**Kick-off: tracked demolition robot for hot steelworks jobs**

Steelworks customers want to clean ladles, converters and runners without putting a man near them. We will build a tracked, remote-controlled demolition robot, electric, 55 kW, whose forearm rolls and carries a breaker. Plan for 30 machines a year.

**What it must do**
- Carry a tool of 600 kg, housing included, and put the chisel 8.5 m out from the slewing axis, in any direction.
- Use our stock hammer cartridge: 900 J, 600 blows a minute, 70 L/min at 16 MPa. Its flange is 40 mm thick with four holes on 330 x 170 mm, and its front head is 190 mm square.
- Work inside linings still at 800 °C for five minutes at a time, under falling brick and slag.
- Swing a quarter turn in 8 s at full reach, on floors that fall by up to 3°.
- Drive at 2.5 km/h on the level and climb a 15° ramp.
- Run whole shifts in 40 °C air.
- Let two people change the tool in half an hour.

**What it must fit**
- Works gates: 2.5 m wide, driving through ready to work.
- Cranes and trailers: 14 t at most, tool included, with lifting points.
- Supply: 380 V three-phase, 125 A outlets to IEC 60309.
- Operator up to 80 m away. After a stop or a power cut the motor must never restart by itself.

**Money and means**
Works cost is to stay under 200,000 euros. We are plate fabricators. There is no budget for patterns or dies at this volume, and hours on our one large boring mill are scarce.

The designer's answer:

**1. What full reach does to a 13.1 t machine**

I budget 700 kg for the first boom, 1,125 for the second, 630 for the roll joint, 500 for the forearm and 600 for the tool. Stretched out, they lie about 1.25, 3.7, 6.2, 7.3 and 8.8 m from the slewing axis, which makes 17,900 kg m.

- Centre of gravity: 17,900 / 13,100 = 1.37 m from the axis, with no credit for the turret's rear weight.
- Moment at the boom's foot, 0.75 m ahead of the axis: (17,900 - 3,555 x 0.75) x 9.81 = 149 kN m.

**2. Feet, because the gate is too narrow for the reach**

Tracks as wide as the gate would support the machine only 1.25 m out, so it could tip. Four folding legs put the pads' centres 1.465 m out. They fold up by 92°, and the machine is then 2.27 m wide over the pads.

With the arm over the side, the tail decides. A 3° floor shifts a centre some 1.15 m high by 60 mm. A counterweight of 840 kg, 1.26 m behind the axis, would leave the pads only 77 mm beyond the centre of gravity there, and an arm a tenth over its budget uses up 100. So the counterweight is 300 mm thick under the coolers and weighs 1,260 kg: (17,900 - 1,260 x 1.26) / 13,100 = 1.25 m, or 1.31 m on that floor, which leaves 155 mm. Slewing pulls the arm outward by 17,900 x 0.393² = 2.8 kN about 2 m up, which takes 43 mm more.

With the arm over a corner, one foot takes about 128.5 kN x 1.37 / 2.25 = 78 kN. Its arm about the leg's pivot is 0.87 m and the cylinder's lever 0.204 m, so a 140 mm bore holds it at 22 MPa, behind a load-holding valve.

**3. Three links, with the roll behind the forearm**

One long boom could reach out but not fold down into a ladle. I take 1,700 mm, 4,000 mm and a forearm with the tool. With the first boom at 54° and the second 9° below level, the chisel reaches 9.76 m.

A rotator at the tool would sit in the heat and lengthen the tool. The roll ring therefore lies just beyond the elbow, and the tool's tilt turns with it. A six-passage union on its axis lets it roll without end.

**4. Cylinders sized on their shortest levers, at 18.5 MPa**

| Joint | Bore/rod | Lever | Gives | Full reach needs |
|---|---|---|---|---|
| First boom, pulling | 180/90 | 538 mm | 190 kN m | 149 |
| Second boom | 160/90 | 660 mm | 245 kN m | about 117 |
| Third arm | 140/70 | 210 mm | 60 kN m | about 29 |
| Tool | 100/60 | 131 mm through the linkage | 19 kN m pushing, 12 pulling | about 4 |

The lift cylinder lies behind the boom and pulls, out of the falling brick. A 160/90 there would give 137 kN m, which is too little. Guards cover the knee, elbow and tilt cylinders.

**5. Slewing, rolling and driving**

- Slew: the arm's inertia is about 113,000 kg m². Reaching 22.5°/s in 3.5 s takes 13 kN m, a 3° floor adds 9 and the ring's friction about 2.5. A 90 cc motor, 24:1 gearbox and 17:84 teeth give 26. Over the full 8 s, with 4 s to reach speed, the 13 falls to 11.1 and the sum to 22.6; the rest covers the turret's own inertia.
- Roll: the tool hanging square to the forearm needs 600 x 9.81 x 0.73 = 4.3 kN m. The drive gives 9.
- Tracks: the ramp needs 128.5 x (sin 15° + 0.1 cos 15°) = 46 kN. Two drives of 7.8 kN m on a 263 mm radius give 59.

Slew, roll and travel have sprung brakes.

**6. Plate, box section and three pin sizes**

Castings would need patterns, so the structure is S355 plate and hollow section, welded. The second boom is a 250 mm square box with 12 mm walls. Beyond the knee cylinder's lug it carries about 73 kN m on 865 cm³, or 84 MPa before any prising. Its nose is mitred and runs far in between the elbow's 35 mm fork plates, which the rolled forearm twists.

Yield at 345 MPa and the usual factor of 1.5 allow 230. Fork plates of 25 mm would see about 300 when the forearm prises rolled by 90°, and cross beams of 20 mm plate about 270 when a foot is pushed fore or aft. Stress falls at least as fast as the plate thickens, so 35 mm brings the fork down to 300 x 25 / 35 = 214, and front and back plates of 25 mm bring the cross beams to 270 x 20 / 25 = 216.

Pivot pins are 80, 70 or 60 mm, so the boring mill needs few tool settings. They are of 42CrMo4. Main pivots turn in bronze bushes: 251 kN on 80 x 65 mm is 48 MPa at the knee cylinder's peak. Slit sleeves on the pins' cones lock them in their bosses, so the bosses don't wear.

**7. A breaker that shakes and gets hot**

Bolted down hard, the hammer would send every blow into the welds. It floats on four headed sleeves between a rubber buffer and rebound rings, and its front head slides in a flanged liner. I expect that bulkhead to pass 200 °C, so the liner is ductile iron, not plastic. A tapered shell with wear strips takes the brick.

For a tool change, two trunnions drop into hooks of 450 HB plate, the hitch swings into forks, and one 50 mm pin locks it. No greased pivot is opened. The breaker's hoses part at quick couplings.

**8. Power, heat and stopping**

A 100 cc pump at 1,478 rpm gives 148 L/min. At 18.5 MPa that is 46 kW of oil, within 55 kW at the shaft. Lift, knee and elbow have DN 19 hoses, where the whole flow runs at 8.7 m/s. The usual limit is 6, so they must grow to DN 25 or the valve hold them to 100 L/min. The tank holds 233 L, and two coolers are rated at 12 kW each. Oil from a burst hose would burn on an 800 °C lining, so the fill is a fire-resistant ester (HFDU), and pump, seals and hoses are ordered for it.

A direct start would save a drive but draw some 6.5 x 103 = 670 A, which the usual tables fuse at 160 A, so the 125 A outlet is missed at starting and a soft starter is needed. The cabinet's mounting plate has only 52 mm free beside the contactor. Its layout has to be worked out anew, with the starter's rating in a closed cabinet in 40 °C air and the least current that runs up motor and pump. The operator steers by eye, which saves encoders. A safety relay with monitored reset needs a fresh press after every stop.

**9. Hoses through turning joints**

A nine-passage swivel feeds tracks and legs. Hoses loop behind the knee and over the elbow, then reach the union and the roll motor. Each leg's hoses have a loop in the cross beam that the leg draws out as it folds. The supply cable is cleated to the rear roof, so the right hood comes off without it.

**10. How the pieces are made at thirty a year**

- Frames, booms, legs, shell: plate cut to outline, bent where needed, and welded. Bosses pass through their plates and are bored in line afterwards.
- Ring seats and flanges: drilled and milled after welding, since welding pulls them out of flat.
- Cross tubes, second boom, foot tube: sawn.
- Pins, bosses, bushes, caps, buffer sleeves, chisel: turned.
- Hammer guide: sawn from continuous-cast iron and milled.
- Covers, tank, cabinet: S235 sheet.
- Bought: slit sleeves, cylinders, chains, rollers, rings, drives, motor, pump, valves, hammer and switchgear.

**11. Order of assembly**

1. Weld and machine the lower frame; fit rollers, drives, idlers and chains.
2. Pin on the legs; fit the leg valve and its hatch.
3. Bolt on the slew ring, lower the turret frame, and bring the swivel up from below.
4. Fit lift cylinder, tank and first boom, then coolers, power unit, valve and cabinet.
5. Pin on the second boom, then fit the well walls.
6. Add the roll joint with the forearm, then the linkage.
7. Hook on and lock the breaker; fit the covers.

For service, the well walls unscrew to let tank or motor out, the swivel drops out with the turret in place, and the roll drive comes out with the forearm on.

**12. Check against the brief**

| Target | Verdict |
|---|---|
| 600 kg tool, 8.5 m reach | reach met: 9.76 m, feet down; stability met by calculation at rest on a 3° floor: over the side the centre of gravity is 1.31 m out and the pads 1.465 m; slewing, at 1.35 m, met too, but an arm a tenth over would leave only some 12 mm, so the arm must be weighed and the counterweight set to it |
| Stock hammer | met: 40 mm flange on 330 x 170 mm, 190 mm head in a 190.6 mm liner, 70 of 148 L/min |
| 2.5 m gate | met: 2.27 m |
| 14 t, lifting points | met: 13.1 t, or 13.5 with the arm a tenth over; four lugs for 12 t shackles |
| 55 kW, 380 V, 125 A | met running, at about 103 A; missed at starting, for want of a soft starter; starting current to be tested on site |
| Quarter turn in 8 s | met by calculation: 8 s takes 22.6 of 26 kN m |
| 2.5 km/h; 15° ramp | met: 3.2 km/h in the drives' fast stage; 59 kN against 46 |
| 80 m control | receiver rated 100 m; to be tested among steel walls |
| No self-restart | met by the circuit: a power cut also drops the safety relay, which waits for a press |
| 800 °C for five minutes | to be tested, rubber and hoses above all; natural rubber stands about 80 °C, so the heat at the rebound rings has to be worked out first, and a shield or other rubber chosen |
| Shifts at 40 °C | to be tested, once the oil's heat is set against the coolers' rating in such air |
| Tool change in half an hour | to be tested |
| 200,000 euros | not costed, nor the boring mill's hours counted, both due before release; served by plate work, few pin sizes, bought units and no encoders |

Weak spots, all open but the shell's pairing:
- Prising with the forearm rolled 90° may bring about 214 MPa at the elbow's fork, and a foot pushed fore or aft about 216 MPa in the cross beams, where 230 is allowed. Both are estimates for strain gauges to settle, and the welds' fatigue has yet to be worked out; if either fails, the plates must thicken.
- One cylinder works the knee, so its range is only 64°, to be drawn against the buyers' ladles.
- The knee's pivot never comes below 2.57 m, which matters under bridges; the buyers must be asked for their clear heights.
- Each breaker shell is reamed with its own back plate, and the two stay together.
- The legs' hoses have only some 40 mm to spare, so their loop must be lengthened.
- The counterweight stands 57 mm behind the cover of the tank's rear clean-out and as high as its opening, so that end is cleaned with the tank lifted out until the opening moves to the lid.

The model that follows doesn't yet have the soft starter or the other changes called for above. It can't be released until they are in.

design.py (build123d, millimetres) builds the pieces and their assembly, and ends with product, the parts list, where each made piece names the folder of its shop programs. Its other words: bodies: what moves as one, the first standing still; joins: how the copies of a body hold; joints: a tree, each at 0 in the pose drawn; stops: copies that meet at the end of a range; loops: pins that close a linkage; couples: gears, screws, belts and cables; followers: pushed along until they touch; cables: drawn only; order: each copy with the way it comes from, and how far; show: about six seconds of the product at work; yearly: how many are made in a year; spec: the ratings, loads, sizes and flows of such a product; drives: what moves each axis; tools: tool points with their payload; tolerances: datums, sizes and fits that matter, by piece. Part 1 of 6:

FILE: design.py
"""Tracked demolition robot, 55 kW electric, with a rolling forearm and a shielded breaker."""
import math
from bisect import bisect
from collections import namedtuple
from functools import cache
from itertools import pairwise

from build123d import *


# Links are drawn from the side: X along the link, Y across it, Z along its pins.
# An outline is a list of points: (x, y) is a sharp corner, (x, y, r) a rounded one, and a Lobe a circle that it runs round.
Lobe = namedtuple("Lobe", "x y r")
WELD_GAP = 0.2  # a boss in its cut hole
REAM_STOCK, REAM_SHORT = 0.1, 0.5
SECTION_GAP = 0.01  # EN 10210: the share by which a hollow section may be too large, and so the hole that it passes
CLEAR = {3: 3.4, 5: 5.5, 8: 9, 10: 11, 12: 13.5, 16: 17.5, 20: 22}  # ISO 273 clearance holes
PITCH = {3: 0.5, 5: 0.8, 8: 1.25, 10: 1.5, 12: 1.75, 16: 2, 20: 2.5}
HEX = {5: (8, 3.5, 4.7), 8: (13, 5.3, 6.8), 10: (16, 6.4, 8.4), 12: (18, 7.5, 10.8), 16: (24, 10, 14.8), 20: (30, 12.5, 18)}  # flats, head, nut
SERRATED = {5: (5.3, 10, 0.6), 12: (13, 20.5, 1)}  # DIN 6798 A: bore, outside, thickness
BUTTON = {3: (5.7, 1.65, 2), 5: (9.5, 2.75, 3), 8: (14, 4.4, 5), 10: (17.5, 5.5, 6)}  # head, height, key

# Pivots: pin, boss outside, bush outside, boss length, cap outside, cap bolt
Pivot = namedtuple("Pivot", "d boss seat length cap bolt")
MAIN, RAM, SMALL = Pivot(80, 145, 95, 70, 105, 16), Pivot(70, 120, None, 108, 90, 16), Pivot(60, 110, 75, 50, 80, 12)
PIN_PLAY, BUSH_PRESS, BUSH_FLANGE, CAP_T, CAP_BOLT_L, PIN_TAP, PIN_DRILL = 0.15, 0.09, 4.5, 14, 40, 32, 42  # pressing closes a bush by about half the play
END_PLAY, PIN_CHAMFER = 0.5, 2
CONE_L, CONE_ANGLE, PIN_SHORT, SLEEVE_L, SLEEVE_OUT, SLEEVE_PRESS = 30, 12, 3, 28, 1, 0.06  # each cap drives a slit sleeve up the pin's cone, which locks the pin in that boss
BUSH_SHORT, WIPER_W, LIP_PRESS, GROOVE, GROOVE_AT = 5, 4, 0.2, (6, 1.5), 35  # each bush lies between a wiper and an O-ring, and has a grease groove
SEAL_CORD, MAIN_SEAL, SMALL_SEAL = 6, 122, 88  # O-rings, stretched over the bushes' flanges; they stay squeezed through all the end play
MAIN_GREASE, SMALL_GREASE, HITCH_GREASE, GREASE_D, GREASE_PAST = 110, 90, 112, 5, 6  # from the bosses' ends to a pin's cross holes
FOOT_HALF, KNEE_HALF, ELBOW_HALF = 295, 240, 195  # half the width over each pin's bosses
RAM_HALF, LONG_RAM_HALF = 150, 225
LONG_RAM = RAM._replace(length=RAM.length + LONG_RAM_HALF - RAM_HALF)
LEG_HALF, LEG_BASE_HALF, LEG_FOOT_HALF, TILT_HALF, ROCKER_HALF, HITCH_HALF, TOOL_HALF = 175, 100, 112, 137, 159, 159, 181
TRUNNION = SMALL._replace(length=72)

# Tracks
GAUGE, SHOE_W, SHOE_T, GROUSER, LINKS, LINK_PITCH = 1800, 400, 10, 22, 37, 171
WHEEL_X, WHEEL_Z, PITCH_R, SPROCKET_TEETH, SPROCKET_T = 1170, 485, 263, 19, 40
TRACK_BUSH, RAIL_DROP, SHOE_RISE, RAIL_IN, RAIL_OUT, MUD_HOLE, MUD_HOLES = 42, 40, 35, 35, 65, (30, 22, 4), [(29, -21), (29, 21)]
ROLLER_XS, ROLLER_Z, ROLLER_D, ROLLER_BOLTS = range(-690, 691, 230), 311, 130, (84, 210)
TOP_ROLLER_XS, TOP_ROLLER_Z, TOP_ROLLER_D, STAND_BOLTS = (-365, 365), 727, 100, (140, 64)
BEAM_X0, BEAM_X1, BEAM_Z0, BEAM_KNEE, BEAM_Z1, BEAM_HALF, BEAM_T = -825, 765, 305, 550, 610, 140, 10
ROLLER_PLATE_Z, BEAM_END_T, MOUNT_T = 345, 20, 25
DRIVE_PCD, DRIVE_SPIGOT, HUB_D, HUB_PCD, DRIVE_BOLTS = 290, 240, 280, 335, 12
GUIDE_L, GUIDE_T, YOKE_H, TENSIONER_BOLTS, RIB_ZS = 420, 20, 100, (180, 164), (385, 535)
MOUNT_IN = BEAM_HALF - MOUNT_T
DRIVE_RIB, DRIVE_RIB_T, DRIVE_RIB_ENDS = [(0, 0), (600, 0), (600, 25), (330, 100, 100), (0, 100)], 15, [(505, 163.5), (375, 188.5)]  # height at the cross tube and heading
IDLER_GUARD_T, IDLER_GUARD_TOP, TIE_T, TIE_X, TIE_NOTCH, RECOIL = 20, 622, 15, 1270, (885, 80), 60
GUARD_IN = BEAM_HALF - IDLER_GUARD_T
YOKE_X, TENSIONER_X, TENSIONER_HOLE, TAKE_UP = -270, BEAM_X1 + BEAM_END_T - WHEEL_X, 150, 40  # the take-up is for 1.25 % of wear in the chain
HAND_HOLE_AT, HAND_HOLE, BEAM_COVER, BEAM_COVER_T = (170, WHEEL_Z - 10), (130, 70, 20), (200, 90, 12), 4  # over the tensioner's grease valve
BEAM_COVER_SCREWS = [(-83, 0), (83, 0)]
TOP_ROLLER_H = TOP_ROLLER_Z - BEAM_Z1
BEAM_SHOULDER, ROLLER_WINDOW, MOUNT_R = 85, (145, 170), 200
IDLER_GUARD = [(BEAM_X1 + BEAM_END_T, 225), (1290, 225, 90), (1290, IDLER_GUARD_TOP, 20), (BEAM_X1 + BEAM_END_T, IDLER_GUARD_TOP)]

# Lower frame
FRAME_HALF, FRAME_T, FRAME_Z0, FRAME_Z1, FRAME_X, NOSE_X, NOSE_Z = 400, 20, 470, 825, 1250, 1560, 600
TUBE_X, TUBE_W, TUBE_H, TUBE_Z, WALL_T = 450, 300, 200, 440, 12
HATCH_X, HATCH, HATCH_SCREWS, LEG_VALVE_BOLTS = 950, (420, 420), (470, 470), (220, 240)
CROSS_X, CROSS_HALF, CROSS_T, CROSS_TOP = 1764, 100, 25, 845
HOSE_HOLE_Y, HOSE_HOLE_Z, TRAVEL_HOLE = 200, 545, (-760, 560)
HOSE_HOLE_D, TRAVEL_WINDOW, KEEL_Z, TOP_HALF, TOP_BULGE, GUSSET_Y, CROSS_COVER_L = 80, (200, 110, 40), TUBE_Z - TUBE_H / 2 - 30, FRAME_HALF + 20, 510, 740, 840
CROSS_COVER_Z, CROSS_FLOOR_Z, CROSS_FLOOR_L, CROSS_WALL_R, CROSS_WALL_HOLE_Z = CROSS_TOP - 2 * WALL_T, FRAME_Z0 + WALL_T, 1200, 25, 720
FRAME_WEB = [(700, KEEL_Z, 100), (1000, FRAME_Z0, 100), (CROSS_X - CROSS_HALF, FRAME_Z0), (CROSS_X - CROSS_HALF, NOSE_Z), (NOSE_X, NOSE_Z, 24), (FRAME_X, FRAME_Z1)]  # the front half
WALL_WINDOW, WALL_WINDOW_AT = (210, 145, 20), (135, 657)  # for the hoses
FRAME_PLAN = [(150, -TOP_BULGE, 200), (TUBE_X, -TOP_HALF, 200), (FRAME_X, -TOP_HALF)]  # one quarter
LASHING_EYE, SHACKLE_HOLE, LASHING_T = Lobe(1525, 770, 60), 40, 25  # for a 12 t shackle at each corner
LASHING_LUG = [(1340, 500, 20), (1585, 500, 20), LASHING_EYE, (1340, 700, 20)]

# Outriggers: places across the machine and above the floor
LEG_PIVOT, LEG_BASE, LEG_FOOT, FLAP_HINGE = (595, 564), (575, 820), (1492, 227), (955, 645)
LEG_ANGLE, LEG_TOE, LEG_IN, LEG_T, LEG_RIDGE, LEG_PITCH, ROOF_T, LEG_FOLD = -33, 2.6, 137, 12, 335, 18, 8, 92
FLAP_IN, FLAP_T, FLAP_RIDGE, FLAP_BOSS = 151, 4, 344, (12, 32, 30)
PAD_Y, PAD, PAD_BOLTS, PAD_T, SOLE_T = 1465, (326, 294), (276, 254), 60, 25
PAD_SINK = (26, 25)  # the bolts' heads lie 9 inside the pad's wearing face
SOLE_Z, HEEL_Y, TOE_Y = PAD_T + SOLE_T, 1351, 1598
LEG_EYE_R, LEG_U0, LEG_U1, BELLY_START = 85, 205, 1005, (90, -72)  # along the leg
LEG_END_Y, LEG_END_TOP, LEG_WINDOW = 1592, 320, ((0, 140), (0, 215), 50)
FLAP_EDGE, FLAP_END = [(-168, 400), (-168, 270), (-65, 92, 45), (285, 190, 20)], 222
CROSS_PLATE = [(480, FRAME_Z0), Lobe(*LEG_PIVOT, LEG_EYE_R), Lobe(*LEG_BASE, 70), (420, CROSS_TOP, 150)]  # one half

# Slew ring
SEAT_T, SLEW_MODULE, SLEW_TEETH, PINION_TEETH, SLEW_BOLTS = 40, 12, 84, 17, 36
SLEW_OUTER_PCD, SLEW_SPLIT, SLEW_INNER_PCD, SLEW_BORE, SLEW_H = 920, 850, 780, 710, 100
SLEW_Z = FRAME_Z1 + FRAME_T + SEAT_T
SLEW_DRIVE_ANGLE, SLEW_DRIVE_PCD, SLEW_SPIGOT, SLEW_PINION_Z, SLEW_FACE = -50, 270, 200, 910, 80
SLEW_SPLINE, ROLL_SPLINE = (62, 68, 12), (46, 50, 9)  # ISO 14, eight splines: root, outside, width
SLEW_BACKLASH, ROLL_BACKLASH = 1.2, 0.8  # they outlast the tolerance of the cut holes that place the gearboxes
SHAFT_SHORT = 1  # so that its cap clamps the pinion or the hitch
PILOT_H, PILOT_PLAY, JIG_HOLE = 2, 0.3, 6.6  # each ring's seat is milled after welding, and leaves its pilot
DECK_SEAT, DECK_SEAT_T, DECK_SEAT_JIG, RING_SEAT_BORE, RING_SEAT_JIG, ROLL_JIG = (640, 860), 20, 675, 780, 812, (140, 200)
SWIVEL_D, SWIVEL_PCD, SWIVEL_FLANGE_T, SWIVEL_SQUARE, STAY_BOLTS, STAY_T = 180, 230, 20, 100, (250, 120), 12
STAY_W, STAY_PLAY, STAY_LIFT, SWIVEL_HOLE = 200, 2, 5, 200  # the stay only turns the spindle, which floats in it
SOCKET_HOLE, SOCKET_HOLE_ANGLE = 56, 140  # slewing brings each of the ring's bolts under it

# Turret
DECK_Z, DECK_T, TURRET_HALF, TURRET_REAR = 1010, 30, 947, -1449
FLOOR, SLEW_TOP = DECK_Z + DECK_T, DECK_Z - DECK_SEAT_T + PILOT_H - SLEW_Z
REAR_CORNER_X, REAR_HALF, WEB_IN, WEB_T, LUG_IN, LUG_T = -1150, 620, 230, 25, 45, 20
HOOD_X0, HOOD_X1, HOOD_Z0, ROOF_Z, HOOD_R, WELL_HALF, SKIN_T, HOOD_FRAME_T = -1085, 499, 1050, 2097, 127, 400, 3, 8
HOOD_SLOPE, REAR_SLOPE = [(20, ROOF_Z), (HOOD_X1, 1914)], [(TURRET_REAR, 1990), (-1340, ROOF_Z)]
HOOD_SCREWS = [(x, 1070) for x in range(-1013, 428, 360)] + [(x, z) for x in (HOOD_X0 + 18, HOOD_X1 - 18) for z in range(1160, 1827, 222)]
REAR_SCREW_YS, ARCH_X, ARCH_W, ARCH_SCREW_YS = (-480, -160, 160, 480), -470, 80, (-160, 160)
ARCH_R, ARCH_Z0, ARCH_HALF = 30, 1270, WEB_IN + WEB_T
ROOF_BAR_T, ROOF_BAR_HALF, ANTENNA_AT = 12, WELL_HALF - 10, (-780, -200)
WELL_T, WELL_POST, WELL_POST_XS, WELL_SCREW_ZS = 4, (60, 20), (-1055, 115), (1890, 2000)  # the posts stand at the tank's ends
WELL_WALL = [(HOOD_X0, ROOF_Z), (HOOD_X0, 1850, 10), (-510, 1850, 40), (-510, 1490, 20), (160, 1490, 20), (160, 1570, 20), (HOOD_X1, 1570, 10), HOOD_SLOPE[1], (*HOOD_SLOPE[0], 30)]
WELL_SCREWS = [(x, z) for x in WELL_POST_XS for z in WELL_SCREW_ZS]
HOOD_RAIL_W, HOOD_LIP = 40, 35
HOOD_RAIL_Y, ROOF_SCREW_XS, SLOPE_SCREWS = WELL_HALF + WELL_T + HOOD_RAIL_W / 2, (-1055, -555, -55), (250, 490)  # the last are measured down the slope
HOOD_FRAME_W, HOOD_FRAME_TOP = 55, 1880
REAR_R, GRILLE_PITCH, GRILLE_ROW, GRILLE_SLOT, CORNER_SLOTS, COOLER_SLOTS = 40, 30, 250, (215, 20), 9, 16
POD_PLAN = [(501, -TURRET_HALF), (785, -880), (837, -800), (837, -470), (785, -403), (700, -403)]
POD_SLOPE, POD_CHIN, POD_MID, POD_FLOOR_T = [(501, 1912), (837, 1650)], [(837, 1125), (793, FLOOR)], 635, 10
POD_HOLE, POD_PITCH, POD_COUNT, POD_HOLE_Z = 36, (56, 50), (5, 10), 1392
POD_BOLTS, POD_R, LOUVRE_HALF = [(740, -500), (740, -650), (740, -800)], 45, 150
DECK_FRONT = [POD_PLAN[0], (*POD_PLAN[1], 20), (800, -800, 20), (800, -380, 20), (870, -300, 20)]  # one half
LOUVRE = [(60, 0), (85, 55), (300, 55), (325, 0)]  # along the pod's slope and out from it
LOUVRE_SLOT_XS, LOUVRE_SLOT_W, LOUVRE_RIM, LOUVRE_FLANGE = range(116, 271, 22), 12, 20, 28
LOUVRE_SCREWS = [(x, s * (LOUVRE_HALF + LOUVRE_FLANGE / 2)) for x in (85, 300) for s in (-1, 1)]
HOOD_WINDOW, HOOD_SLOT = (-556, 1765, 90, 1920), (-838, 1203, 286, 1341)
CABLE_ARM_Y, CABLE_ARM_X0, CABLE_ARM_X1, CABLE_DROP_X = -700, -1340, -320, -1100
CABLE_ARM_HAT = 96, 48, 40  # width, height, flange
POWER_CABLE, CLIP_SCREW_Y, ARM_PAD = 32, 31, (40, 184, 8)
CABLE_ARM_SCREWS = [(x, CABLE_ARM_Y + y) for x in (-1020, -370) for y in (-72, 72)]
CLEAT, CLEAT_XS, CLEAT_SCREWS, CLEAT_PAD = (30, 80, 44, 26), (-1300, -1255), [(0, -30), (0, 30)], (40, 100, 6)  # length, width, height and that of the screws' seats
CABLE_SLOT, GROMMET_LIP, GROMMET_T = ((-1195, CABLE_ARM_Y), (-1130, CABLE_ARM_Y), 56), 5, 2  # in the rear roof, so that the hood comes off without the cable
PLUG_AT, PLUG_Y, PLUG_ANGLE, PLUG_L = (-1740, 1266), -580, 70, 500
WEIGHT_T, WEIGHT_BOLTS = 300, [(x, y) for x in (-1380, -1170) for y in (-480, 0, 480)]
WEIGHT_X, WEIGHT_INSET = -1100, 12
CLIP_X, CLIP_YS = -1130, (-450, 0, 450)  # the motor's cable lies on the counterweight
COOLER_X, COOLER_Y, COOLER_BOLTS, FAN_Z = -1320, 350, (150, 400), 300
CORE_T, CORE_Z, DUCT, DUCT_GAP = 100, FLOOR + WEIGHT_T + FAN_Z, (500, 520), 3
TANK_X0, TANK_X1, TANK_Y, TANK_W, TANK_H, TANK_T, RAIL_T, RAIL_SPAN = -1020, 80, -665, 520, 425, 4, 20, 360  # 233 litres
TANK_TOP = FLOOR + RAIL_T + TANK_H
TANK_BOLTS = [(x, TANK_Y + y) for x in (TANK_X0 - 30, TANK_X1 + 30) for y in (-RAIL_SPAN / 2, RAIL_SPAN / 2)]
FILTER_AT, FILTER_D, FILTER_PCD, FILTER_PAD_T = (-880, -530), 110, 160, 15
FILTER_FLANGE, FILTER_FLANGE_T = FILTER_PCD + 30, 14
FILTER_HATCH, FILTER_WINDOW, FILTER_HATCH_SCREWS = (300, 160, 15), (220, 136, 30), (260, 60)  # in the hood's roof, for filling and a new element
SUCTION_BORE, SUCTION_L, SUCTION_AT = 54, 115, (-300, 115)  # low in the middle of the tank's wall, where it stays under oil on a slope
SUCTION_Z, BALL_D, BALL_AT, VALVE_STEM, VALVE_LEVER = FLOOR + RAIL_T + SUCTION_AT[1], 80, 45, (18, 260), (120, 24, 6)  # the long stem lifts the lever over the turret's web
BAFFLE_X, BAFFLE_H, BAFFLE_CORNER = -560, 330, 90
CLEAN_OUT, CLEAN_OUT_D, CLEAN_OUT_PCD, CLEAN_OUT_AT, TANK_COVER_T, TANK_GASKET = 180, 250, 215, (0, 190), 6, (2, 1.7)  # the gasket free and squeezed
SOCKET, SOCKET_SPIGOT, SOCKET_THREAD = (44, 14), 34, 26  # outside and height
DRAIN_AT, DRAIN_HOLE = (-100, -610), 70  # in the tank's floor, over a hole in the deck between frame and track
LEAK_PORTS = [(180, 350), (120, 350), (60, 350)]  # on the tank's front end: leak oil from pump, slew motor and swivel
CABINET_X, CABINET_W, CABINET_H, CABINET_D, DOOR_Y, CABINET_MOUNTS = -270, 840, 420, 250, -880, (600, 150)
CABINET_PAD_T, CABINET_MOUNT_H = 25, 50
DOOR_LIP, PANEL_HOLE, FOOT_BAR_W = 38, 22.5, 60  # IEC 60947-5-1 panel holes
CABINET_Z = TANK_TOP + CABINET_PAD_T + CABINET_MOUNT_H
DOOR_SCREWS = [(x, y) for x in (-380, 0, 380) for y in (-24, CABINET_H + 24)] + [(s * (CABINET_W / 2 + 24), CABINET_H / 2) for s in (-1, 1)]
MOUNTING_T, DOOR_FRAME_T, LAND_T, GASKET_W, GASKET_T = 8, 6, 4, 15, 6  # the land stops the door when the gasket is squeezed by a third
RIM_Z, DOOR_EARTH, DECK_EARTH = CABINET_D - LAND_T - DOOR_FRAME_T, (340, 50), (290, -655)
LAMPS, START_AT, HORN_BUTTON_AT = [(x, 290) for x in range(-220, -69, 50)], (-170, 232), (-70, 232)  # on the door
BUTTONS = [*LAMPS, START_AT, HORN_BUTTON_AT]
STOP_AT, KEY_AT, HORN_AT, ISOLATOR_AT = (-120, 228), (-225, 232), (-5, 262), (255, 262)
Gear = namedtuple("Gear", "x y w h d")  # switchgear on the cabinet's mounting plate
BREAKER, CONTACTOR, SUPPLY = Gear(*ISOLATOR_AT, 105, 160, 90), Gear(90, 220, 120, 240, 140), Gear(-30, 300, 60, 125, 115)
SAFETY, PHASES, RECEIVER = Gear(-100, 300, 45, 100, 110), Gear(-30, 110, 45, 90, 100), Gear(-300, 300, 150, 110, 50)
BOARD_AT, BOARD, BOARD_T, BOARD_HOLES, SPACER_L = (-260, 120), (140, 100), 1.6, (130, 90), 10
FUSES, EARTH, PROTECTOR = Gear(365, 280, 54, 90, 75), Gear(340, 110, 40, 90, 45), Gear(-172, 300, 54, 90, 75)
COIL_RELAY = Gear(-110, 115, 45, 60, 75)
SWITCHGEAR, SWITCH_SHAFT, SWITCH_SOCKET = [BREAKER, CONTACTOR, SUPPLY, SAFETY, PHASES, RECEIVER, FUSES, EARTH, PROTECTOR, COIL_RELAY], 8, 15
Gland = namedtuple("Gland", "thread flats high")
SIGNAL_CABLE, GLAND_THREAD_L, GLAND_NUT_T = 10, 10, 5
GLAND = {POWER_CABLE: Gland(50, 55, 42), SIGNAL_CABLE: Gland(20, 24, 26)}
POWER_GLANDS, REAR_GLANDS, FRONT_GLANDS = [(110, 130), (196, 60)], [(40, 30), (40, 65), (40, 100), (300, 30)], [(90, 100), (90, 140), (110, 25)]  # height and depth
PLUGS = {"supply": (62, -28), "safety": (63, 20), "receiver": (42, 43), "door": (-15, 43), "sensor": (-63, 24), "fan 1": (-62, -25), "fan 2": (-62, -1), "main valve": (-5, -43), "leg valve": (22, -43)}
MOTOR_X, MOTOR_Y, MOTOR_H, MOTOR_MOUNT_H = -230, 660, 250, 40  # IEC 250M B35
MOTOR_FEET = [(-168 - x, y) for x in (0, 349) for y in (-203, 203)]
MOTOR_PCD, MOTOR_HOLE, MOTOR_FLANGE_T = 500, 18.5, 22  # IEC 60072 flange FF500
BELL_L, PUMP_PILOT, PUMP_BOLTS = 250, 127, (114.5, 114.5)  # SAE C four-bolt flange
VALVE_AT, VALVE_BOLTS, VALVE_SECTIONS = (530, 660), (200, 440), 10

# Arm: each link's pins in its own frame, and its angle to the link before
J2, BOOM1_L, BOOM1_ANGLE, BOOM2_L, BOOM2_ANGLE, ELBOW_ANGLE, TOOL_ANGLE = (748, 1214), 1700, 127, 4000, -82, -101, 20
LIFT_BASE, LIFT_PIN = (-960, 1330), (760, 70)
WEB_REAR = HOOD_X0 + 10
TURRET_WEB = [(WEB_REAR, FLOOR), (860, FLOOR), Lobe(*J2, 105), (100, 1470, 400), (-600, 1300, 400), (-820, 1230, 200), (WEB_REAR, 1230)]  # behind its nose
WEB_WINDOW, SUCTION_HOLE = (360, 180, 85, (290, 1190)), 110  # for the hoses; the web stays whole over the slew axis, where its shear is greatest
LIFT_RIB_X, LIFT_RIB_TOP = -560, 1230  # the rib takes the lugs' toes to both webs
LIFT_LUG = [(WEB_REAR, FLOOR), (LIFT_RIB_X, FLOOR), (LIFT_RIB_X, LIFT_RIB_TOP), (LIFT_BASE[0] + 85, LIFT_RIB_TOP, 20), Lobe(*LIFT_BASE, 80), (WEB_REAR, LIFT_BASE[1] + 50)]
KNEE_PIN, KNEE_BASE, ELBOW_BASE, ELBOW_PIN = (885, -90), (1775, -210), (2490, -210), (280, -340)
BOOM1_IN, SIDE_T, FOOT_TUBE, STRIP_T, HEAD_X0, HEAD_X1 = 200, 20, 194, 10, 1160, 1330
BOOM1_FRONT, BOOM1_REAR = [(0, -97), (850, -164), (HEAD_X1, -122)], [(0, 97), (760, 144), (HEAD_X1, 108)]
STRIP_W = BOOM1_IN - LUG_IN - LUG_T
FRONT_MIDDLE_X, REAR_MIDDLE_X = 760, 480
BOOM1_SIDE = [Lobe(0, 0, 110), (850, -180, 800), Lobe(BOOM1_L, 0, 105), (760, 160, 800)]
BOOM1_RIB = [(760, 164, 300), Lobe(0, 0, 118), (850, -184, 300)]
RIB_TONGUE_GAP, RIB_TONGUE_R = 1, 20  # each rib runs on inside the head to its end wall, and is welded there from the middle channel
BOOM1_DRAIN_D, BOOM1_DRAIN_X = 20, 60  # the middle channel is open to rain and spray
DOUBLER_T, DOUBLER_X = 25, HEAD_X0 + 2  # inside the fork; its shoulders lie at the strips' ends
KNEE_DOUBLER, DOUBLER_IN = [Lobe(1000, 0, 35), (DOUBLER_X, -120), (DOUBLER_X, -145), Lobe(BOOM1_L, 0, 97), (DOUBLER_X, 129), (DOUBLER_X, 102)], BOOM1_IN - DOUBLER_T
BOX, BOX_X0, BOX_X1, BOX_MITRE, BOX_R = 250, 110, 3665, 50, 24
FORK_T, NOSE_CAP_T = 35, 20  # the box's mitred nose runs far in between the fork's plates, which the rolled forearm twists
ROOT_TONGUE = [(BOX_X0, -95), (300, -95, 200), Lobe(480, 0, 45), (300, 95, 200), (BOX_X0, 95)]
ROOT_PLATE, ROOT_SLOT = [Lobe(0, 0, 112), (250, -95, 200), (500, -62, 25), (500, 62, 25), (250, 95, 200)], ((210, 0), (340, 0), 70)
LUG_WAVE = [Lobe(*KNEE_BASE, 82), (1985, -290, 120), (2135, -150, 110), (2300, -282, 120), Lobe(*ELBOW_BASE, 80)]
OUTER_LUG, LUG_FOOT = [Lobe(1160, -35, 18), (1450, -90, 300), *LUG_WAVE, (2640, -90, 150), Lobe(2830, -35, 18)], 78
FORK_PLATE = [(3290, -55, 25), (3520, -118, 200), Lobe(BOOM2_L, 0, 115), (3520, 118, 200), (3290, 55, 25)]
FORK_DOUBLER = [Lobe(3670, 0, 45), Lobe(BOOM2_L, 0, 98)]
RETAINER_D, RETAINER_R, RETAINER_OUT, RETAINER_XS, BOOM1_RETAINER_X = 20, 40, 275, (845, 2005, 3900), 1090
BOOM1_LOOP = [(-100, BOOM1_IN + SIDE_T), (-100, 350), (116, 350), (116, BOOM1_IN + SIDE_T)]
ROOT_LOOP = [(85, BOX / 2), (85, RETAINER_OUT), (-BOX / 2 - RETAINER_D / 2, RETAINER_OUT)]
ROOT_LOOP += [(y, -z) for y, z in reversed(ROOT_LOOP)]
FORK_LOOP = [(0, BOX / 2 + FORK_T + WALL_T), (0, 295), (225, 295), (225, 135), (120, 135)]
SIDE_LOOP = [(-125, BOX / 2 + SIDE_T), (-125, RETAINER_OUT), (BOX / 2 + RETAINER_D / 2, RETAINER_OUT)]
SIDE_LOOP += [(y, -z) for y, z in reversed(SIDE_LOOP)]
BULKHEAD_X, BULKHEAD_T, SHIELD_T, UNION_THREAD = 3090, 12, 6, 30
LOCK_NUT_T, HOSE_NUT_FREE, HOSE_NUT_L = 9, 4, 18  # ISO 8434-1: the hose's nut stands clear, so that it pulls its cone home
HOSE_END_X, UNION_STUD = BULKHEAD_T / 2 + LOCK_NUT_T + HOSE_NUT_FREE, BULKHEAD_T + LOCK_NUT_T + HOSE_NUT_FREE + HOSE_NUT_L
SHIELD_TOP, SHIELD_SIDE = 288, [(2905, 85), (3280, 85), (3280, 130), (3470, 130), (3470, 215), (3440, 270), (3440, 330), (2990, 330), (2990, 270), (2905, 230)]
BULKHEAD = [(-100, BOX / 2), (83, BOX / 2), (83, BOX / 2 + SHIELD_T), (235, BOX / 2 + SHIELD_T), (235, RETAINER_OUT, 25), (-125, RETAINER_OUT, 25), (-125, BOX / 2 + 30)]
UNIONS = [(-85, 215), (-15, 235), (55, 215), (125, 235), (195, 215)]  # across the boom and out from its middle
ROLL_Y, ROLL_X0, FLANGE_T, ROLL_W, HOUSING_IN = -55, 660, 25, 105, 100
HOUSING_SIDE = [Lobe(0, 0, 135), (60, -235, 150), Lobe(*ELBOW_PIN, 92), (440, -365, 80), (ROLL_X0, -405), (ROLL_X0, 260), (150, 228, 60)]
UNION_WINDOW, MOTOR_NOTCH = (385, -175, 575, 25, 45), [(445, 300), (470, 185, 20), (570, 185, 20), (595, 300)]
HOUSING_TOP, HOUSING_BOTTOM = [(ROLL_X0, 70), (120, 70), (120, -140)], [(ROLL_X0, -378), (380, -225), (120, -152)]
HOUSING_LUG, HOUSING_LUG_X = [Lobe(*ELBOW_PIN, 80), *HOUSING_SIDE[3:5], HOUSING_BOTTOM[0], (*HOUSING_BOTTOM[1], 30)], 170
WING_X, WING_Y, WING_OUT = 150, 60, 320
ROLL_D, ROLL_OUTER_PCD, ROLL_SPLIT, ROLL_INNER_PCD, ROLL_BORE, ROLL_BOLTS, FOREARM_FLANGE = 840, 770, 700, 640, 600, 24, 690
ROLL_MODULE, ROLL_TEETH, ROLL_FACE, ROLL_SPIGOT, ROLL_PINION_Z, ROLL_DRIVE_BOLTS = 8, 72, 70, 160, 7, (150, 150)  # the pinion passes the spigot's hole
MESH_NIPPLE_AT = (200, 200)  # it feeds the ring's teeth
UNION_D, UNION_PCD, UNION_SQUARE, UNION_R = 140, 185, 130, 25
TILT_PORT, BREAKER_PORT, SPARE_PORT = (75, 40, 24), (75, -36, 30), (75, 4, 46)  # each and its mirror image, with room for the hoses' nuts
COVER_T, COVER_X0, COVER_SCREWS = 4, 165, [(195, 200), (620, 225)]
COVER_SECTION = [(175, -120), (320, -120), (385, -60), (385, 60), (320, 120), (175, 120)]
COVER_SIDE, COVER_END_Y = [(COVER_X0, 175), (400, 175), (430, 215), (480, 268), (560, 268), (590, 200), (ROLL_X0 - 2, 200), (ROLL_X0 - 2, 420), (COVER_X0, 420)], 240
FOREARM_HALF, FOREARM_ROOT_HALF, FOREARM_KINK, FOREARM_T = 104, 170, 380, 15
FOREARM_TOP = [(FLANGE_T, 235), (240, 160), (FOREARM_KINK, 140), (850, 85), (1310, 5), (1560, -45)]
FOREARM_BOTTOM = [(FLANGE_T, -235), (240, -140), (FOREARM_KINK, -130), (820, -188), (1620, -188)]
TILT_BASE, ROCKER_PIVOT, ROCKER_PIN, J6 = (510, 246), (1522, -119), (1387, 307), (1690, -133)
FOREARM_FACE = [(FLANGE_T, FOREARM_ROOT_HALF), (FOREARM_KINK, FOREARM_HALF), (1800, FOREARM_HALF)]  # the side plate's outside, from above
FOREARM_SIDE = [(FLANGE_T, -250), (230, -152, 300), (FOREARM_KINK + 20, -142, 600), (820, -202, 600), Lobe(*J6, 70), (1310, 18, 600),
                (850, 100, 400), (650, 190, 200), Lobe(*TILT_BASE, 72), (340, 215, 100), (200, 205, 200), (FLANGE_T, 250)]
CHANNEL_SLOT, TILT_HOSE_SLOT, PORT_SLOT = ((270, 0), (500, 0), 76), ((220, 0), (380, 0), 70), ((0, -30), (0, 30), 60)  # for the hoses
ROCKER_IN, ROCKER_R, ROCKER_RIM, ROCKER_RIB_T, LINK_IN, LINK_T = 112, 72, 25, 5, 45, 15
ROCKER_BOW = (52, 200), (162, 450)  # where the hollow and the back edge would meet, and their radii
LINK_W, LINK_BRIDGE_L = 136, 190
CHANNEL_AT, CHANNEL_ANGLE, CHANNEL_L, CHANNEL_HAT = (190, 25), -6, 980, (112, 57, 38)
COUPLING_X, COUPLING_L, COUPLING_BRACKET = CHANNEL_L - 25, 130, 26  # the bracket stands inside the channel
CHANNEL_HOSE_Z, CHANNEL_SCREWS = 132, [(x, y) for x in (250, 600, 950) for y in (-78, 78)]
PORT_X, PORT, PORT_SCREW_Y = 112, (90, 200), 80
HITCH_PIN, TOOL_Y, TOOL_TIP, EAR_IN = (90, 305), 143, 1570, 139
BACK_X, BACK_T, SHELL_T, MOUTH_T = 162, 40, 15, 25
HITCH_W, HITCH_T, HITCH_BRIDGE, HITCH_BRIDGE_X = 132, 25, (70, 15), 145  # the quick hitch is welded from plate
HITCH_ANGLE = math.degrees(math.atan2(HITCH_PIN[1], HITCH_PIN[0]))
TRUNNION_D, SEAT_PLAY, HOOK_R, HOOK_T, JAW_L, HOOK_FOOT = 90, 0.2, 95, 40, 30, (-100, 110)
FORK_R, FORK_FLARE, FORK_FOOT, UNHOOK_ANGLE = 78, 15, (215, 390), -25
HOOK_JIG, FORK_JIG = [(135, -50), (135, 60)], [(148, 235), (148, 368)]  # holes that hold the plates while their seats are milled
LOCK_AT, LOCK_D, LOCK_HEAD, LOCK_NOSE = 200, 50, (64, 12), (40, 8)  # along the hitch; diameters and lengths
LOCK_HALF, LUG_R, LUG_FEET = ROCKER_IN + HITCH_T, 50, (115, 250)  # the lugs lie just inside the hitch
PARKING_AT, PARKING_L, TRUNNION_L = (50, 180), 50, TOOL_HALF - EAR_IN + 1
SHELL = [(138, 255, 205), (310, 255, 205), (800, 160, 135), (1175, 62, 105)]  # along, half height, half width inside
SHELL_BOLT_YS, HATCH_CORNERS = (-208, -108, 108, 208), [(20, 110), (165, 115), (195, 0), (105, -75), (5, -75)]
WEAR_STRIP, WEAR_STRIP_R, NOSE_HOLE, HATCH_RIM, HOSE_NOTCH = [(330, -150, 15), (970, -75, 15)], 36, ((60, -95), 30), 16, 44
NOSE_NOTCH, NOSE_NOTCH_W = [(160, 133), (200, 123)], 22  # in both edges of a side, at the wear strips' ends
HAMMER, HAMMER_R, HAMMER_END, HAMMER_BOLTS, HOSE_PORT_Z = 190, 25, 1025, (330, 170), 182
BUFFER_T, BUFFER_WINDOW, HAMMER_FLANGE, BUFFER_SLEEVE, REBOUND_RING, HEAD_X = 20, (260, 130, 30), 40, 45, (75, 15, 13), 700  # the ring's diameter, free and squeezed
BUFFER_SLEEVE_L, SLEEVE_HEAD_T, HAMMER_WASHER = BUFFER_T + HAMMER_FLANGE + REBOUND_RING[2], 8, (21, 37, 3)  # ISO 7089
GUIDE_X, GUIDE_SEAT_T, GUIDE_PLAY, GUIDE_SPIGOT, GUIDE_FLANGE, GUIDE_SCREWS = 765, 25, 0.6, (230, 25), (316, 250, 20), (276, 140)  # well ahead of the hammer's ledge
Shoulder = namedtuple("Shoulder", "d length thread thread_l head high key")  # ISO 7379
GUIDE_SCREW, SHELL_SCREW, SHOULDER_PLAY = Shoulder(10, 25, 8, 13, 16, 7, 5), Shoulder(20, 40, 16, 22, 30, 14, 10), 0.04
SHELL_SCREW_SINK, MOUTH_HOLE = SHELL_SCREW.length - SHELL_T + 1, 105  # the screw's head seats before its shoulder, and the chisel never touches the mouth
GUIDE_FLANGE_T, GUIDE_SPIGOT_L = GUIDE_SCREW.length + 1, GUIDE_SEAT_T - 1  # the screws' heads clamp the flange
CHISEL_D, CHISEL_L, CHISEL_CONE, CHISEL_FLOAT, PISTON_STROKE, PISTON_FOLLOW = 95, 800, 170, 40, 60, 25  # the piston follows the chisel so far after the blow
RETAINER_PIN, RETAINER_Y, CHISEL_FLAT = 40, 58, (120, 165)  # the centres of each flat's round ends
RETAINER_HALF, RETAINER_PLAY, RETAINER_PLUG, RETAINER_PLUG_L, RETAINER_ACCESS = 72, 0.1, 48, 20, 58  # the pins are drawn out through the shell's left side
CHISEL_X, HAMMER_X = TOOL_TIP - CHISEL_L, BACK_X + BACK_T + BUFFER_T
IMPACT_X = CHISEL_X - CHISEL_FLOAT
PISTON_X, RETAINERS = IMPACT_X - 350, [(CHISEL_X + CHISEL_FLAT[0], s * RETAINER_Y) for s in (1, -1)]

# Cylinders: bore, rod, barrel, closed length, stroke, pin, base eye width, rod eye width, necks of base and rod, place of the valve, drop and run of the guard's shoulders,
# and the reach of the rod's bracket for the guard
Ram = namedtuple("Ram", "bore rod barrel closed stroke pin base_w eye_w base_neck neck valve shoulder bracket", defaults=(None, None))
LIFT_RAM, KNEE_RAM = Ram(180, 90, 219, 1275, 895, 70, 82, 82, 85, 115, 170), Ram(160, 90, 194, 1270, 870, 70, 82, 82, 85, 135, 500, (34, 45), 205)
ELBOW_RAM, TILT_RAM = Ram(140, 70, 160, 1120, 775, 70, 82, 82, 85, 90, 500, (50, 70), 140), Ram(100, 60, 120, 865, 585, 60, 172, 62, 70, 75, 600, (38, 80), 115)
LEG_RAM = Ram(140, 70, 160, 725, 370, 60, 98, 122, 120, 80, 170)  # its barrel begins outside the cross beam
CAP_SHARE, GLAND_SHARE = 0.2, 0.35  # of the barrel's length beyond the stroke; the rest is the piston
PRESSURE, PEAK_PRESSURE = 18.5, 25  # MPa
GUARD_T, GUARD_PAD, GUARD_STEP, GUARD_SCREW_Z, GUARD_DEPTH, VALVE_BLOCK = 5, 6, 14, 18, 48, (100, 40)
KNEE_EAR_IN, KNEE_EAR_T, ELBOW_GUARD_HOLE = 228, 10, ((380, 5), 44)
KNEE_EAR = [Lobe(0, 0, RAM.cap / 2 + 18), (240, 15, 10), (240, 105, 10), (150, 105, 40)]
KNEE_GUSSET_XS, KNEE_GUSSET_Y, TILT_RELIEF = (170, 236, 470), 60, 215


# Frames

def at(point, angle=0):
    return Pos(*point) * Rot(0, 0, angle)


def turned(point, angle):
    v = Vector(*point).rotate(Axis.Z, angle)
    return v.X, v.Y


def spot(frame, *point):
    return (frame * Pos(*point)).position


def heading(frame, *direction):
    return spot(frame, *direction) - frame.position


def toward(frame, target):
    """The frame turned about its Z until X points at the target."""
    v = (frame.inverse() * target).position
    return frame * Rot(0, 0, math.degrees(math.atan2(v.Y, v.X)))


def span(a, b):
    return (a.position - b.position).length


def pair(frame, z):
    """Two round pieces back to back, each starting z from the middle."""
    return [frame * Pos(0, 0, z), frame * Rot(180, 0, 0) * Pos(0, 0, z)]


def cheeks(frame, z, t):
    """Two plates of thickness t, their inner faces z from the middle."""
    return [frame * Pos(0, 0, z), frame * Pos(0, 0, -z - t)]


def across(frame, x):
    """Frames square to a link at x, for its two sides: X across the link, Y outward."""
    return [frame * Location(Plane((x, 0, 0), x_dir=(0, 1, 0), z_dir=(s, 0, 0))) for s in (1, -1)]


def wings(frame, y, t):
    """Two plates that stand out from a link's sides, from y to y + t."""
    return [frame * Pos(0, y + t) * Rot(90, 0, 0), frame * Pos(0, y) * Rot(-90, 0, 0)]


def seats(frame, points, z=0, turn=Location()):
    return [frame * Pos(*p, z) * turn for p in points]


def corners(w, h, centre=(0, 0)):
    return [(centre[0] + x * w / 2, centre[1] + y * h / 2) for x in (-1, 1) for y in (-1, 1)]


def circle(pcd, count, start=0):
    return [turned((pcd / 2, 0), start + 360 * k / count) for k in range(count)]


def level(points, x):
    """The height of a line of points at x."""
    a, b = next(((a, b) for a, b in pairwise(points) if x <= b[0]), points[-2:])
    return a[1] + (b[1] - a[1]) * (x - a[0]) / (b[0] - a[0])


def slope_frame(line):
    """X down a sloping cover and Z out of it."""
    a, b = (Vector(x, 0, z) for x, z in line)
    return Plane(a, x_dir=b - a, z_dir=(b - a).cross(Vector(0, 1, 0)))


def leg_point(y, z):
    return turned((y - LEG_PIVOT[0], z - LEG_PIVOT[1]), -LEG_ANGLE)


def leg_half(u):
    """Half the leg's inside width, u along it."""
    return LEG_IN - u * math.tan(math.radians(LEG_TOE))


FLIP, ALONG_X, SIDE = Rot(180, 0, 0), Rot(0, 90, 0), Location(Plane.XZ)
TRACKS = [Pos(0, y, 0) * SIDE for y in (-GAUGE / 2, GAUGE / 2)]
INWARD = [FLIP, Location()]  # turns a track's Z toward the middle of the machine
SPROCKETS = [t * Pos(-WHEEL_X, WHEEL_Z) * turn for t, turn in zip(TRACKS, INWARD)]
IDLERS = [t * Pos(WHEEL_X, WHEEL_Z) for t in TRACKS]
ROLLERS = [t * Pos(x, ROLLER_Z) for t in TRACKS for x in ROLLER_XS]
TOP_ROLLERS = [Pos(x, side * GAUGE / 2, BEAM_Z1) * Rot(0, 0, 90 + 90 * side) for side in (-1, 1) for x in TOP_ROLLER_XS]
ENDS = [Location(), Rot(0, 0, 180)]
CROSSES = [end * Location(Plane.YZ.offset(CROSS_X)) for end in ENDS]
CORNERS = [cross * turn for cross in CROSSES for turn in (Location(), Rot(0, 180, 0))]
LEGS = [c * at(LEG_PIVOT, LEG_ANGLE) for c in CORNERS]
LEG_BASES, LEG_FEET, FLAP_HINGES = ([c * Pos(*p) for c in CORNERS] for p in (LEG_BASE, LEG_FOOT, FLAP_HINGE))
LEG_HEEL, LEG_TIP = leg_point(HEEL_Y, SOLE_Z), leg_point(TOE_Y, SOLE_Z)
PADS = [c * Pos(PAD_Y, 0) * Rot(-90, 0, 0) for c in CORNERS]
SLEW_DRIVE_AT = turned((SLEW_MODULE * (SLEW_TEETH + PINION_TEETH) / 2, 0), SLEW_DRIVE_ANGLE)
SLEW_DRIVE = Pos(*SLEW_DRIVE_AT, FLOOR) * Rot(0, 0, SLEW_DRIVE_ANGLE)
SLEW_DECK_BOLTS = [p for p in circle(SLEW_INNER_PCD, SLEW_BOLTS) if not WEB_IN - 20 < abs(p[1]) < WEB_IN + WEB_T + 20]
MOTOR = Pos(MOTOR_X, MOTOR_Y, FLOOR + MOTOR_MOUNT_H + MOTOR_H)
COOLERS = [Pos(COOLER_X, y, FLOOR + WEIGHT_T) for y in (-COOLER_Y, COOLER_Y)]
CABINET = Pos(CABINET_X, DOOR_Y + CABINET_D, CABINET_Z) * SIDE  # Z from the mounting plate to the door
DOOR = CABINET * Pos(0, 0, CABINET_D)
CABINET_FEET = corners(*CABINET_MOUNTS, (CABINET_X, DOOR_Y + CABINET_D / 2))
LOUVRE_SEATS = [Pos(0, y, 0) * Location(slope_frame(POD_SLOPE).offset(SKIN_T)) for y in (-POD_MID, POD_MID)]
LOUVRES = [seat * Pos(0, 0, SKIN_T) * SIDE for seat in LOUVRE_SEATS]
FILTER_PADS = [Pos(*FILTER_AT, TANK_TOP), Pos(SUCTION_AT[0], TANK_Y + TANK_W / 2, SUCTION_Z) * Rot(-90, 0, 0)]
FILTER, SUCTION = (p * Pos(0, 0, FILTER_PAD_T + TANK_GASKET[1]) for p in FILTER_PADS)

BOOM1 = SIDE * at(J2, BOOM1_ANGLE)
BOOM2 = BOOM1 * at((BOOM1_L, 0), BOOM2_ANGLE)
HOUSING = BOOM2 * at((BOOM2_L, 0), ELBOW_ANGLE)
ROLL = HOUSING * Pos(ROLL_X0 + FLANGE_T, ROLL_Y) * ALONG_X  # on the housing flange's front, Z along the roll axis
ROLL_OUTER_BOLTS, ROLL_INNER_BOLTS = circle(ROLL_OUTER_PCD, ROLL_BOLTS, 180 / ROLL_BOLTS), circle(ROLL_INNER_PCD, ROLL_BOLTS, 180 / ROLL_BOLTS)
ROLL_PINION_Y = ROLL_MODULE * (ROLL_TEETH - PINION_TEETH) / 2
ROLL_DRIVE = ROLL * Pos(0, ROLL_PINION_Y, -FLANGE_T) * Rot(0, 0, 90) * FLIP
FOREARM = HOUSING * Pos(ROLL_X0 + FLANGE_T + ROLL_W, ROLL_Y)

TOOL = FOREARM * at(J6, TOOL_ANGLE)
BREAKER_AXIS = TOOL * Pos(0, TOOL_Y)
LIFT_A, LIFT_B = SIDE * Pos(*LIFT_BASE), BOOM1 * Pos(*LIFT_PIN)
KNEE_A, KNEE_B = BOOM2 * Pos(*KNEE_BASE), BOOM1 * Pos(*KNEE_PIN)
ELBOW_A, ELBOW_B = BOOM2 * Pos(*ELBOW_BASE), HOUSING * Pos(*ELBOW_PIN)
TILT_A, TILT_B, HITCH_B = FOREARM * Pos(*TILT_BASE), FOREARM * Pos(*ROCKER_PIN), TOOL * Pos(*HITCH_PIN)
ROCKER, LINK, HITCH = toward(FOREARM * Pos(*ROCKER_PIVOT), TILT_B), toward(TILT_B, HITCH_B), toward(TOOL, HITCH_B)
ROCKER_L, LINK_L, HITCH_L = span(ROCKER, TILT_B), span(LINK, HITCH_B), span(HITCH, HITCH_B)
CHANNEL, LOCK = at(CHANNEL_AT, CHANNEL_ANGLE), HITCH * at((LOCK_AT, 0), 90)
FLARE = math.degrees(math.atan2(FOREARM_ROOT_HALF - FOREARM_HALF, FOREARM_KINK - FLANGE_T))
PORT_SEAT = Pos(FLANGE_T, 0, FOREARM_ROOT_HALF) * Rot(0, FLARE, 0) * Pos(PORT_X - FLANGE_T, 0)
TAPER, NOSE_TAPER = (math.degrees(math.atan2(a[2] - b[2], b[0] - a[0])) for a, b in pairwise(SHELL[1:]))
NOSE_SEAT = Pos(SHELL[2][0], 0, SHELL[2][2]) * Rot(0, NOSE_TAPER, 0)
SHELL_SEAT = Pos(SHELL[1][0], 0, SHELL[1][2]) * Rot(0, TAPER, 0) * Pos(40, 0, SHELL_T)
PLUG = SIDE * at(PLUG_AT, PLUG_ANGLE) * Pos(0, 0, -PLUG_Y) * ALONG_X
UNION_SEATS = [BOOM2 * Pos(BULKHEAD_X, y, s * z) * ALONG_X for s in (1, -1) for y, z in UNIONS]


def ram_frames(base, eye, turn=Location()):
    """Barrel and rod, X from the base to the eye, and Y toward the guard."""
    barrel = toward(base, eye) * turn
    return barrel, barrel * Pos(span(base, eye), 0)


LIFT, KNEE, TILT = ram_frames(LIFT_A, LIFT_B, FLIP), ram_frames(KNEE_A, KNEE_B), ram_frames(TILT_A, TILT_B)
ELBOW = ram_frames(ELBOW_A, ELBOW_B, FLIP)
LEG_RAMS = [ram_frames(a, b) for a, b in zip(LEG_BASES, LEG_FEET)]
KNEE_GUARD, ELBOW_GUARD, TILT_GUARD = (ram[1] * Rot(0, 180, 0) for ram in (KNEE, ELBOW, TILT))

# Every pinned joint: half the width over its bosses, and the pieces that it takes
Pinned = namedtuple("Pinned", "size frame half pin boss eye cap")
PINS = {
    "foot": Pinned(MAIN, BOOM1, FOOT_HALF, "Foot pin", "Turret boss", "Main eye", "Foot cap"),
    "knee": Pinned(MAIN, BOOM2, KNEE_HALF, "Knee pin", "Main boss", "Main eye", "Main cap"),
    "elbow": Pinned(MAIN, HOUSING, ELBOW_HALF, "Elbow pin", "Main boss", "Main eye", "Main cap"),
    "lift base": Pinned(RAM, LIFT_A, RAM_HALF, "Ram pin", "Lift boss", None, "Ram cap"),
    **{name: Pinned(RAM, f, RAM_HALF, "Ram pin", "Ram boss", None, "Ram cap") for name, f in (("knee base", KNEE_A), ("elbow base", ELBOW_A), ("elbow eye", ELBOW_B))},
    **{name: Pinned(LONG_RAM, f, LONG_RAM_HALF, "Long ram pin", "Long ram boss", None, "Ram cap") for name, f in (("lift eye", LIFT_B), ("knee eye", KNEE_B))},
    **{f"leg {k}": Pinned(SMALL, f, LEG_HALF, "Leg pin", "Small boss", "Frame eye", "Small cap") for k, f in enumerate(LEGS, 1)},
    **{f"leg {k} base": Pinned(SMALL, f, LEG_BASE_HALF, "Leg base pin", "Frame boss", None, "Black cap") for k, f in enumerate(LEG_BASES, 1)},
    **{f"leg {k} foot": Pinned(SMALL, f, LEG_FOOT_HALF, "Leg foot pin", "Small boss", None, "Small cap") for k, f in enumerate(LEG_FEET, 1)},
    "tilt base": Pinned(SMALL, TILT_A, TILT_HALF, "Tilt pin", "Small boss", None, "Bright cap"),
    "tilt eye": Pinned(SMALL, TILT_B, TILT_HALF, "Tilt pin", "Small boss", "Small eye", "Bright cap"),
    "rocker": Pinned(SMALL, ROCKER, ROCKER_HALF, "Rocker pin", "Small boss", "Small eye", "Bright cap"),
    "tool": Pinned(TRUNNION, TOOL, TOOL_HALF, "Tool pin", "Trunnion", "Small eye", "Black cap"),
    "hitch": Pinned(TRUNNION, HITCH_B, HITCH_HALF, "Hitch pin", "Hitch boss", "Small eye", "Black cap"),
}
# These pins bend most at their middle, so they have no cross holes: the cylinder's eye is greased by its own nipple.
PLAIN_BOLTS = {"Ram pin": "Plain cap bolt", "Long ram pin": "Plain cap bolt", "Leg base pin": "Leg cap bolt", "Leg foot pin": "Leg cap bolt"}


def pin_parts(p):
    """The pieces of a pinned joint by their role, each with its places."""
    kind, eye = {size.d: (kind, size) for kind, size in (("Main", MAIN), ("Ram", RAM), ("Small", SMALL))}[p.size.d]
    eyes = pair(p.frame, p.half - p.size.length - END_PLAY - BUSH_FLANGE - eye.length)
    parts = {
        "pin": (p.pin, [p.frame]), "boss": (p.boss, pair(p.frame, p.half - p.size.length)), "sleeve": (f"{kind} sleeve", pair(p.frame, p.half)), "cap": (p.cap, pair(p.frame, p.half + SLEEVE_OUT)),
        "bolt": (PLAIN_BOLTS.get(p.pin, f"{kind} cap bolt"), pair(p.frame, p.half + SLEEVE_OUT + CAP_T)),
    }
    seals = pair(p.frame, p.half - p.size.length - (END_PLAY + BUSH_FLANGE) / 2)
    return {**parts, "eye": (p.eye, eyes), "bush": (f"{kind} bush", eyes), "wiper": (f"{kind} wiper", eyes), "seal": (f"{kind} seal", seals)} if p.eye else parts


def pin_places(name, joints=PINS):
    return [place for joint in joints for piece, places in pin_parts(PINS[joint]).values() if piece == name for place in places]


# Sketches and features

def contour(points, closed):
    """Lines and arcs through the points. A closed contour runs anticlockwise."""
    count, centres = len(points), [Vector(p[0], p[1]) for p in points]
    radii = [p.r if isinstance(p, Lobe) else 0 for p in points]
    lines = []
    for i in range(count if closed else count - 1):
        j = (i + 1) % count
        reach = centres[j] - centres[i]
        way = reach.normalized().rotate(Axis.Z, -math.degrees(math.asin((radii[j] - radii[i]) / reach.length)))
        out = way.rotate(Axis.Z, -90)
        lines.append([centres[i] + out * radii[i], centres[j] + out * radii[j], way])
    arcs = {}
    for i in range(count) if closed else range(1, count - 1):
        before, after = lines[i - 1], lines[i]
        if len(points[i]) == 3 and not radii[i]:
            back = points[i][2] * math.tan(math.radians(before[2].get_angle(after[2])) / 2)
            before[1], after[0] = before[1] - before[2] * back, after[0] + after[2] * back
        if len(points[i]) == 3:
            arcs[i] = Edge.make_tangent_arc(before[1], before[2], after[0])
    return Wire([e for i, (a, b, _) in enumerate(lines) for e in (arcs.get(i), Edge.make_line(a, b)) if e])


def outline(*points):
    area = sum(a[0] * b[1] - a[1] * b[0] for a, b in pairwise([*points, points[0]]))
    return Face(contour(points if area > 0 else points[::-1], True))


def panel(x0, y0, x1, y1, r=0):
    return outline(*[(x, y, r) if r else (x, y) for x, y in ((x0, y0), (x1, y0), (x1, y1), (x0, y1))])


def pad(w, h, r=0, centre=(0, 0)):
    return panel(centre[0] - w / 2, centre[1] - h / 2, centre[0] + w / 2, centre[1] + h / 2, r)


def disc(d, centre=(0, 0)):
    return Pos(*centre) * Face(Wire.make_circle(d / 2))


def slot(a, b, w):
    return outline(Lobe(*a, w / 2), Lobe(*b, w / 2))


def both_sides(points):
    """A half outline and its mirror image in X."""
    return [*points, *[Lobe(-p.x, p.y, p.r) if isinstance(p, Lobe) else (-p[0], *p[1:]) for p in reversed(points)]]


def mirrored(points):
    return [(p[0], -p[1], *p[2:]) for p in reversed(points)]


def rounded(points, r):
    return [points[0], *[(*p[:2], r) for p in points[1:-1]], points[-1]]


def prism(face, plane=Plane.XY, reach=5000):
    return Solid.extrude(plane.offset(-reach) * face, plane.z_dir * 2 * reach)


def slab(z0, z1, plane=Plane.XY):
    return Solid.extrude(plane.offset(z0) * pad(20000, 20000), plane.z_dir * (z1 - z0))


def folded(path, t, trim, plane=Plane.XY, r=None):
    """Sheet along the path and square to its plane, as far as it lies in trim. The metal lies left of the path, right if t is negative."""
    points = [path[0]]
    for a, b, c in zip(path, path[1:], path[2:]):
        left = (b[0] - a[0]) * (c[1] - b[1]) > (b[1] - a[1]) * (c[0] - b[0])
        inner = b[2] if len(b) == 3 else r or math.ceil(abs(t) * (1.2 if abs(t) < 6 else 2))
        points.append((b[0], b[1], inner + abs(t) * (left == (t > 0))))
    line = plane.offset(-5000) * contour([*points, path[-1]], False)
    return Solid.thicken(Shell((Shell.extrude(line, plane.z_dir * 10000) & trim).faces()), t)


def butted(path, t):
    """The path of a slanted plate, shortened so that its first edge just touches a face square to X."""
    a, way = Vector(*path[0]), (Vector(*path[1][:2]) - Vector(*path[0])).normalized()
    start = a + way * max(0, t * way.Y / way.X)
    return [(start.X, start.Y), *path[1:]]


def holes(points, d, plane=Plane.XY, depth=None):
    with Locations(*[Location(plane) * Pos(*p) for p in points]):
        Hole(d / 2, depth or 5000)


def cut(*faces, plane=Plane.XY, depth=5000):
    add([prism(f, plane, depth) for f in faces], mode=Mode.SUBTRACT)


def raise_pad(face, z0, z1, plane=Plane.XY, mode=Mode.ADD):
    extrude(plane.offset(z0) * face, z1 - z0, dir=plane.z_dir, mode=mode)


def turn(*points, plane=Plane.XY, mode=Mode.ADD):
    """Revolves an outline of (radius, height) about the plane's Z."""
    revolve(plane * (Plane.XZ * outline(*points)), Axis(plane.origin, plane.z_dir), mode=mode)


def ring_seat(bore, outside, z0):
    raise_pad(disc(outside) - disc(bore - PILOT_PLAY), z0, z0 + PILOT_H, mode=Mode.SUBTRACT)


def ring_section(bore, d, z0, z1, c=1):
    a, b = bore / 2, d / 2
    return [(a, z0 + c), (a + c, z0), (b - c, z0), (b, z0 + c), (b, z1 - c), (b - c, z1), (a + c, z1), (a, z1 - c)]


def teeth(module, count, thin, tip=1, root=1.25, start=0):
    """A spur gear of 20 degrees with a tooth at the start angle, thinned at the pitch circle."""
    pitch = module * count / 2
    base, top, low = pitch * math.cos(math.radians(20)), pitch + tip * module, pitch - root * module
    involute = lambda r: math.tan(math.acos(min(base / r, 1))) - math.acos(min(base / r, 1))
    half = lambda r: math.degrees((math.pi * module / 2 - thin) / (2 * pitch) + involute(pitch) - involute(r))
    foot = max(base, low)
    radii = [foot + (top - foot) * (k / 6) ** 1.5 for k in range(7)] if count < 30 else [foot, pitch, top]
    edges = []
    for k in range(count):
        angle = start + 360 * k / count
        on = lambda r, a: Vector(*turned((r, 0), angle + a))
        up, down = [on(r, -half(r)) for r in radii], [on(r, half(r)) for r in reversed(radii)]
        flanks = [Edge.make_three_point_arc(*side[i:i + 3]) for side in (up, down) for i in range(0, len(radii) - 1, 2)]
        edges += [*flanks, Edge.make_three_point_arc(up[-1], on(top, 0), down[0])]
        edges.append(Edge.make_three_point_arc(on(low, half(low)), on(low, 180 / count), on(low, 360 / count - half(low))))
        if low < base:
            edges += [Edge.make_line(on(low, -half(low)), up[0]), Edge.make_line(down[-1], on(low, half(low)))]
    return Face(Wire(edges))


# Pins, bosses and bushes

def ring(bore, d, length):
    with BuildPart() as part:
        turn(*ring_section(bore, d, 0, length))
    return part.part


def make_main_boss():
    return ring(MAIN.d, MAIN.boss, MAIN.length)


def make_main_eye():
    return ring(MAIN.seat, MAIN.boss, MAIN.length)


def make_ram_boss():
    return ring(RAM.d, RAM.boss, RAM.length)


def make_long_ram_boss():
    return ring(RAM.d, RAM.boss, LONG_RAM.length)


def make_small_boss():
    return ring(SMALL.d, SMALL.boss, SMALL.length)


def make_small_eye():
    return ring(SMALL.seat, SMALL.boss, SMALL.length)


def make_hitch_boss():
    return ring(TRUNNION.d, TRUNNION.boss, TRUNNION.length)


def trunnion_profile():
    """Radius and height, from the journal's end to the face toward the forearm."""
    a, b, top, step = TRUNNION_D / 2, TRUNNION.boss / 2, TRUNNION.length, TRUNNION.length - TRUNNION_L
    return [(a - 1, top), (a, top - 1), (a, step), (b, step), (b, 1), (b - 1, 0)]


def make_trunnion():
    r, top = TRUNNION.d / 2, TRUNNION.length
    with BuildPart() as part:
        turn(*trunnion_profile(), (r + 1, 0), (r, 1), (r, top - 1), (r + 1, top))
    return part.part
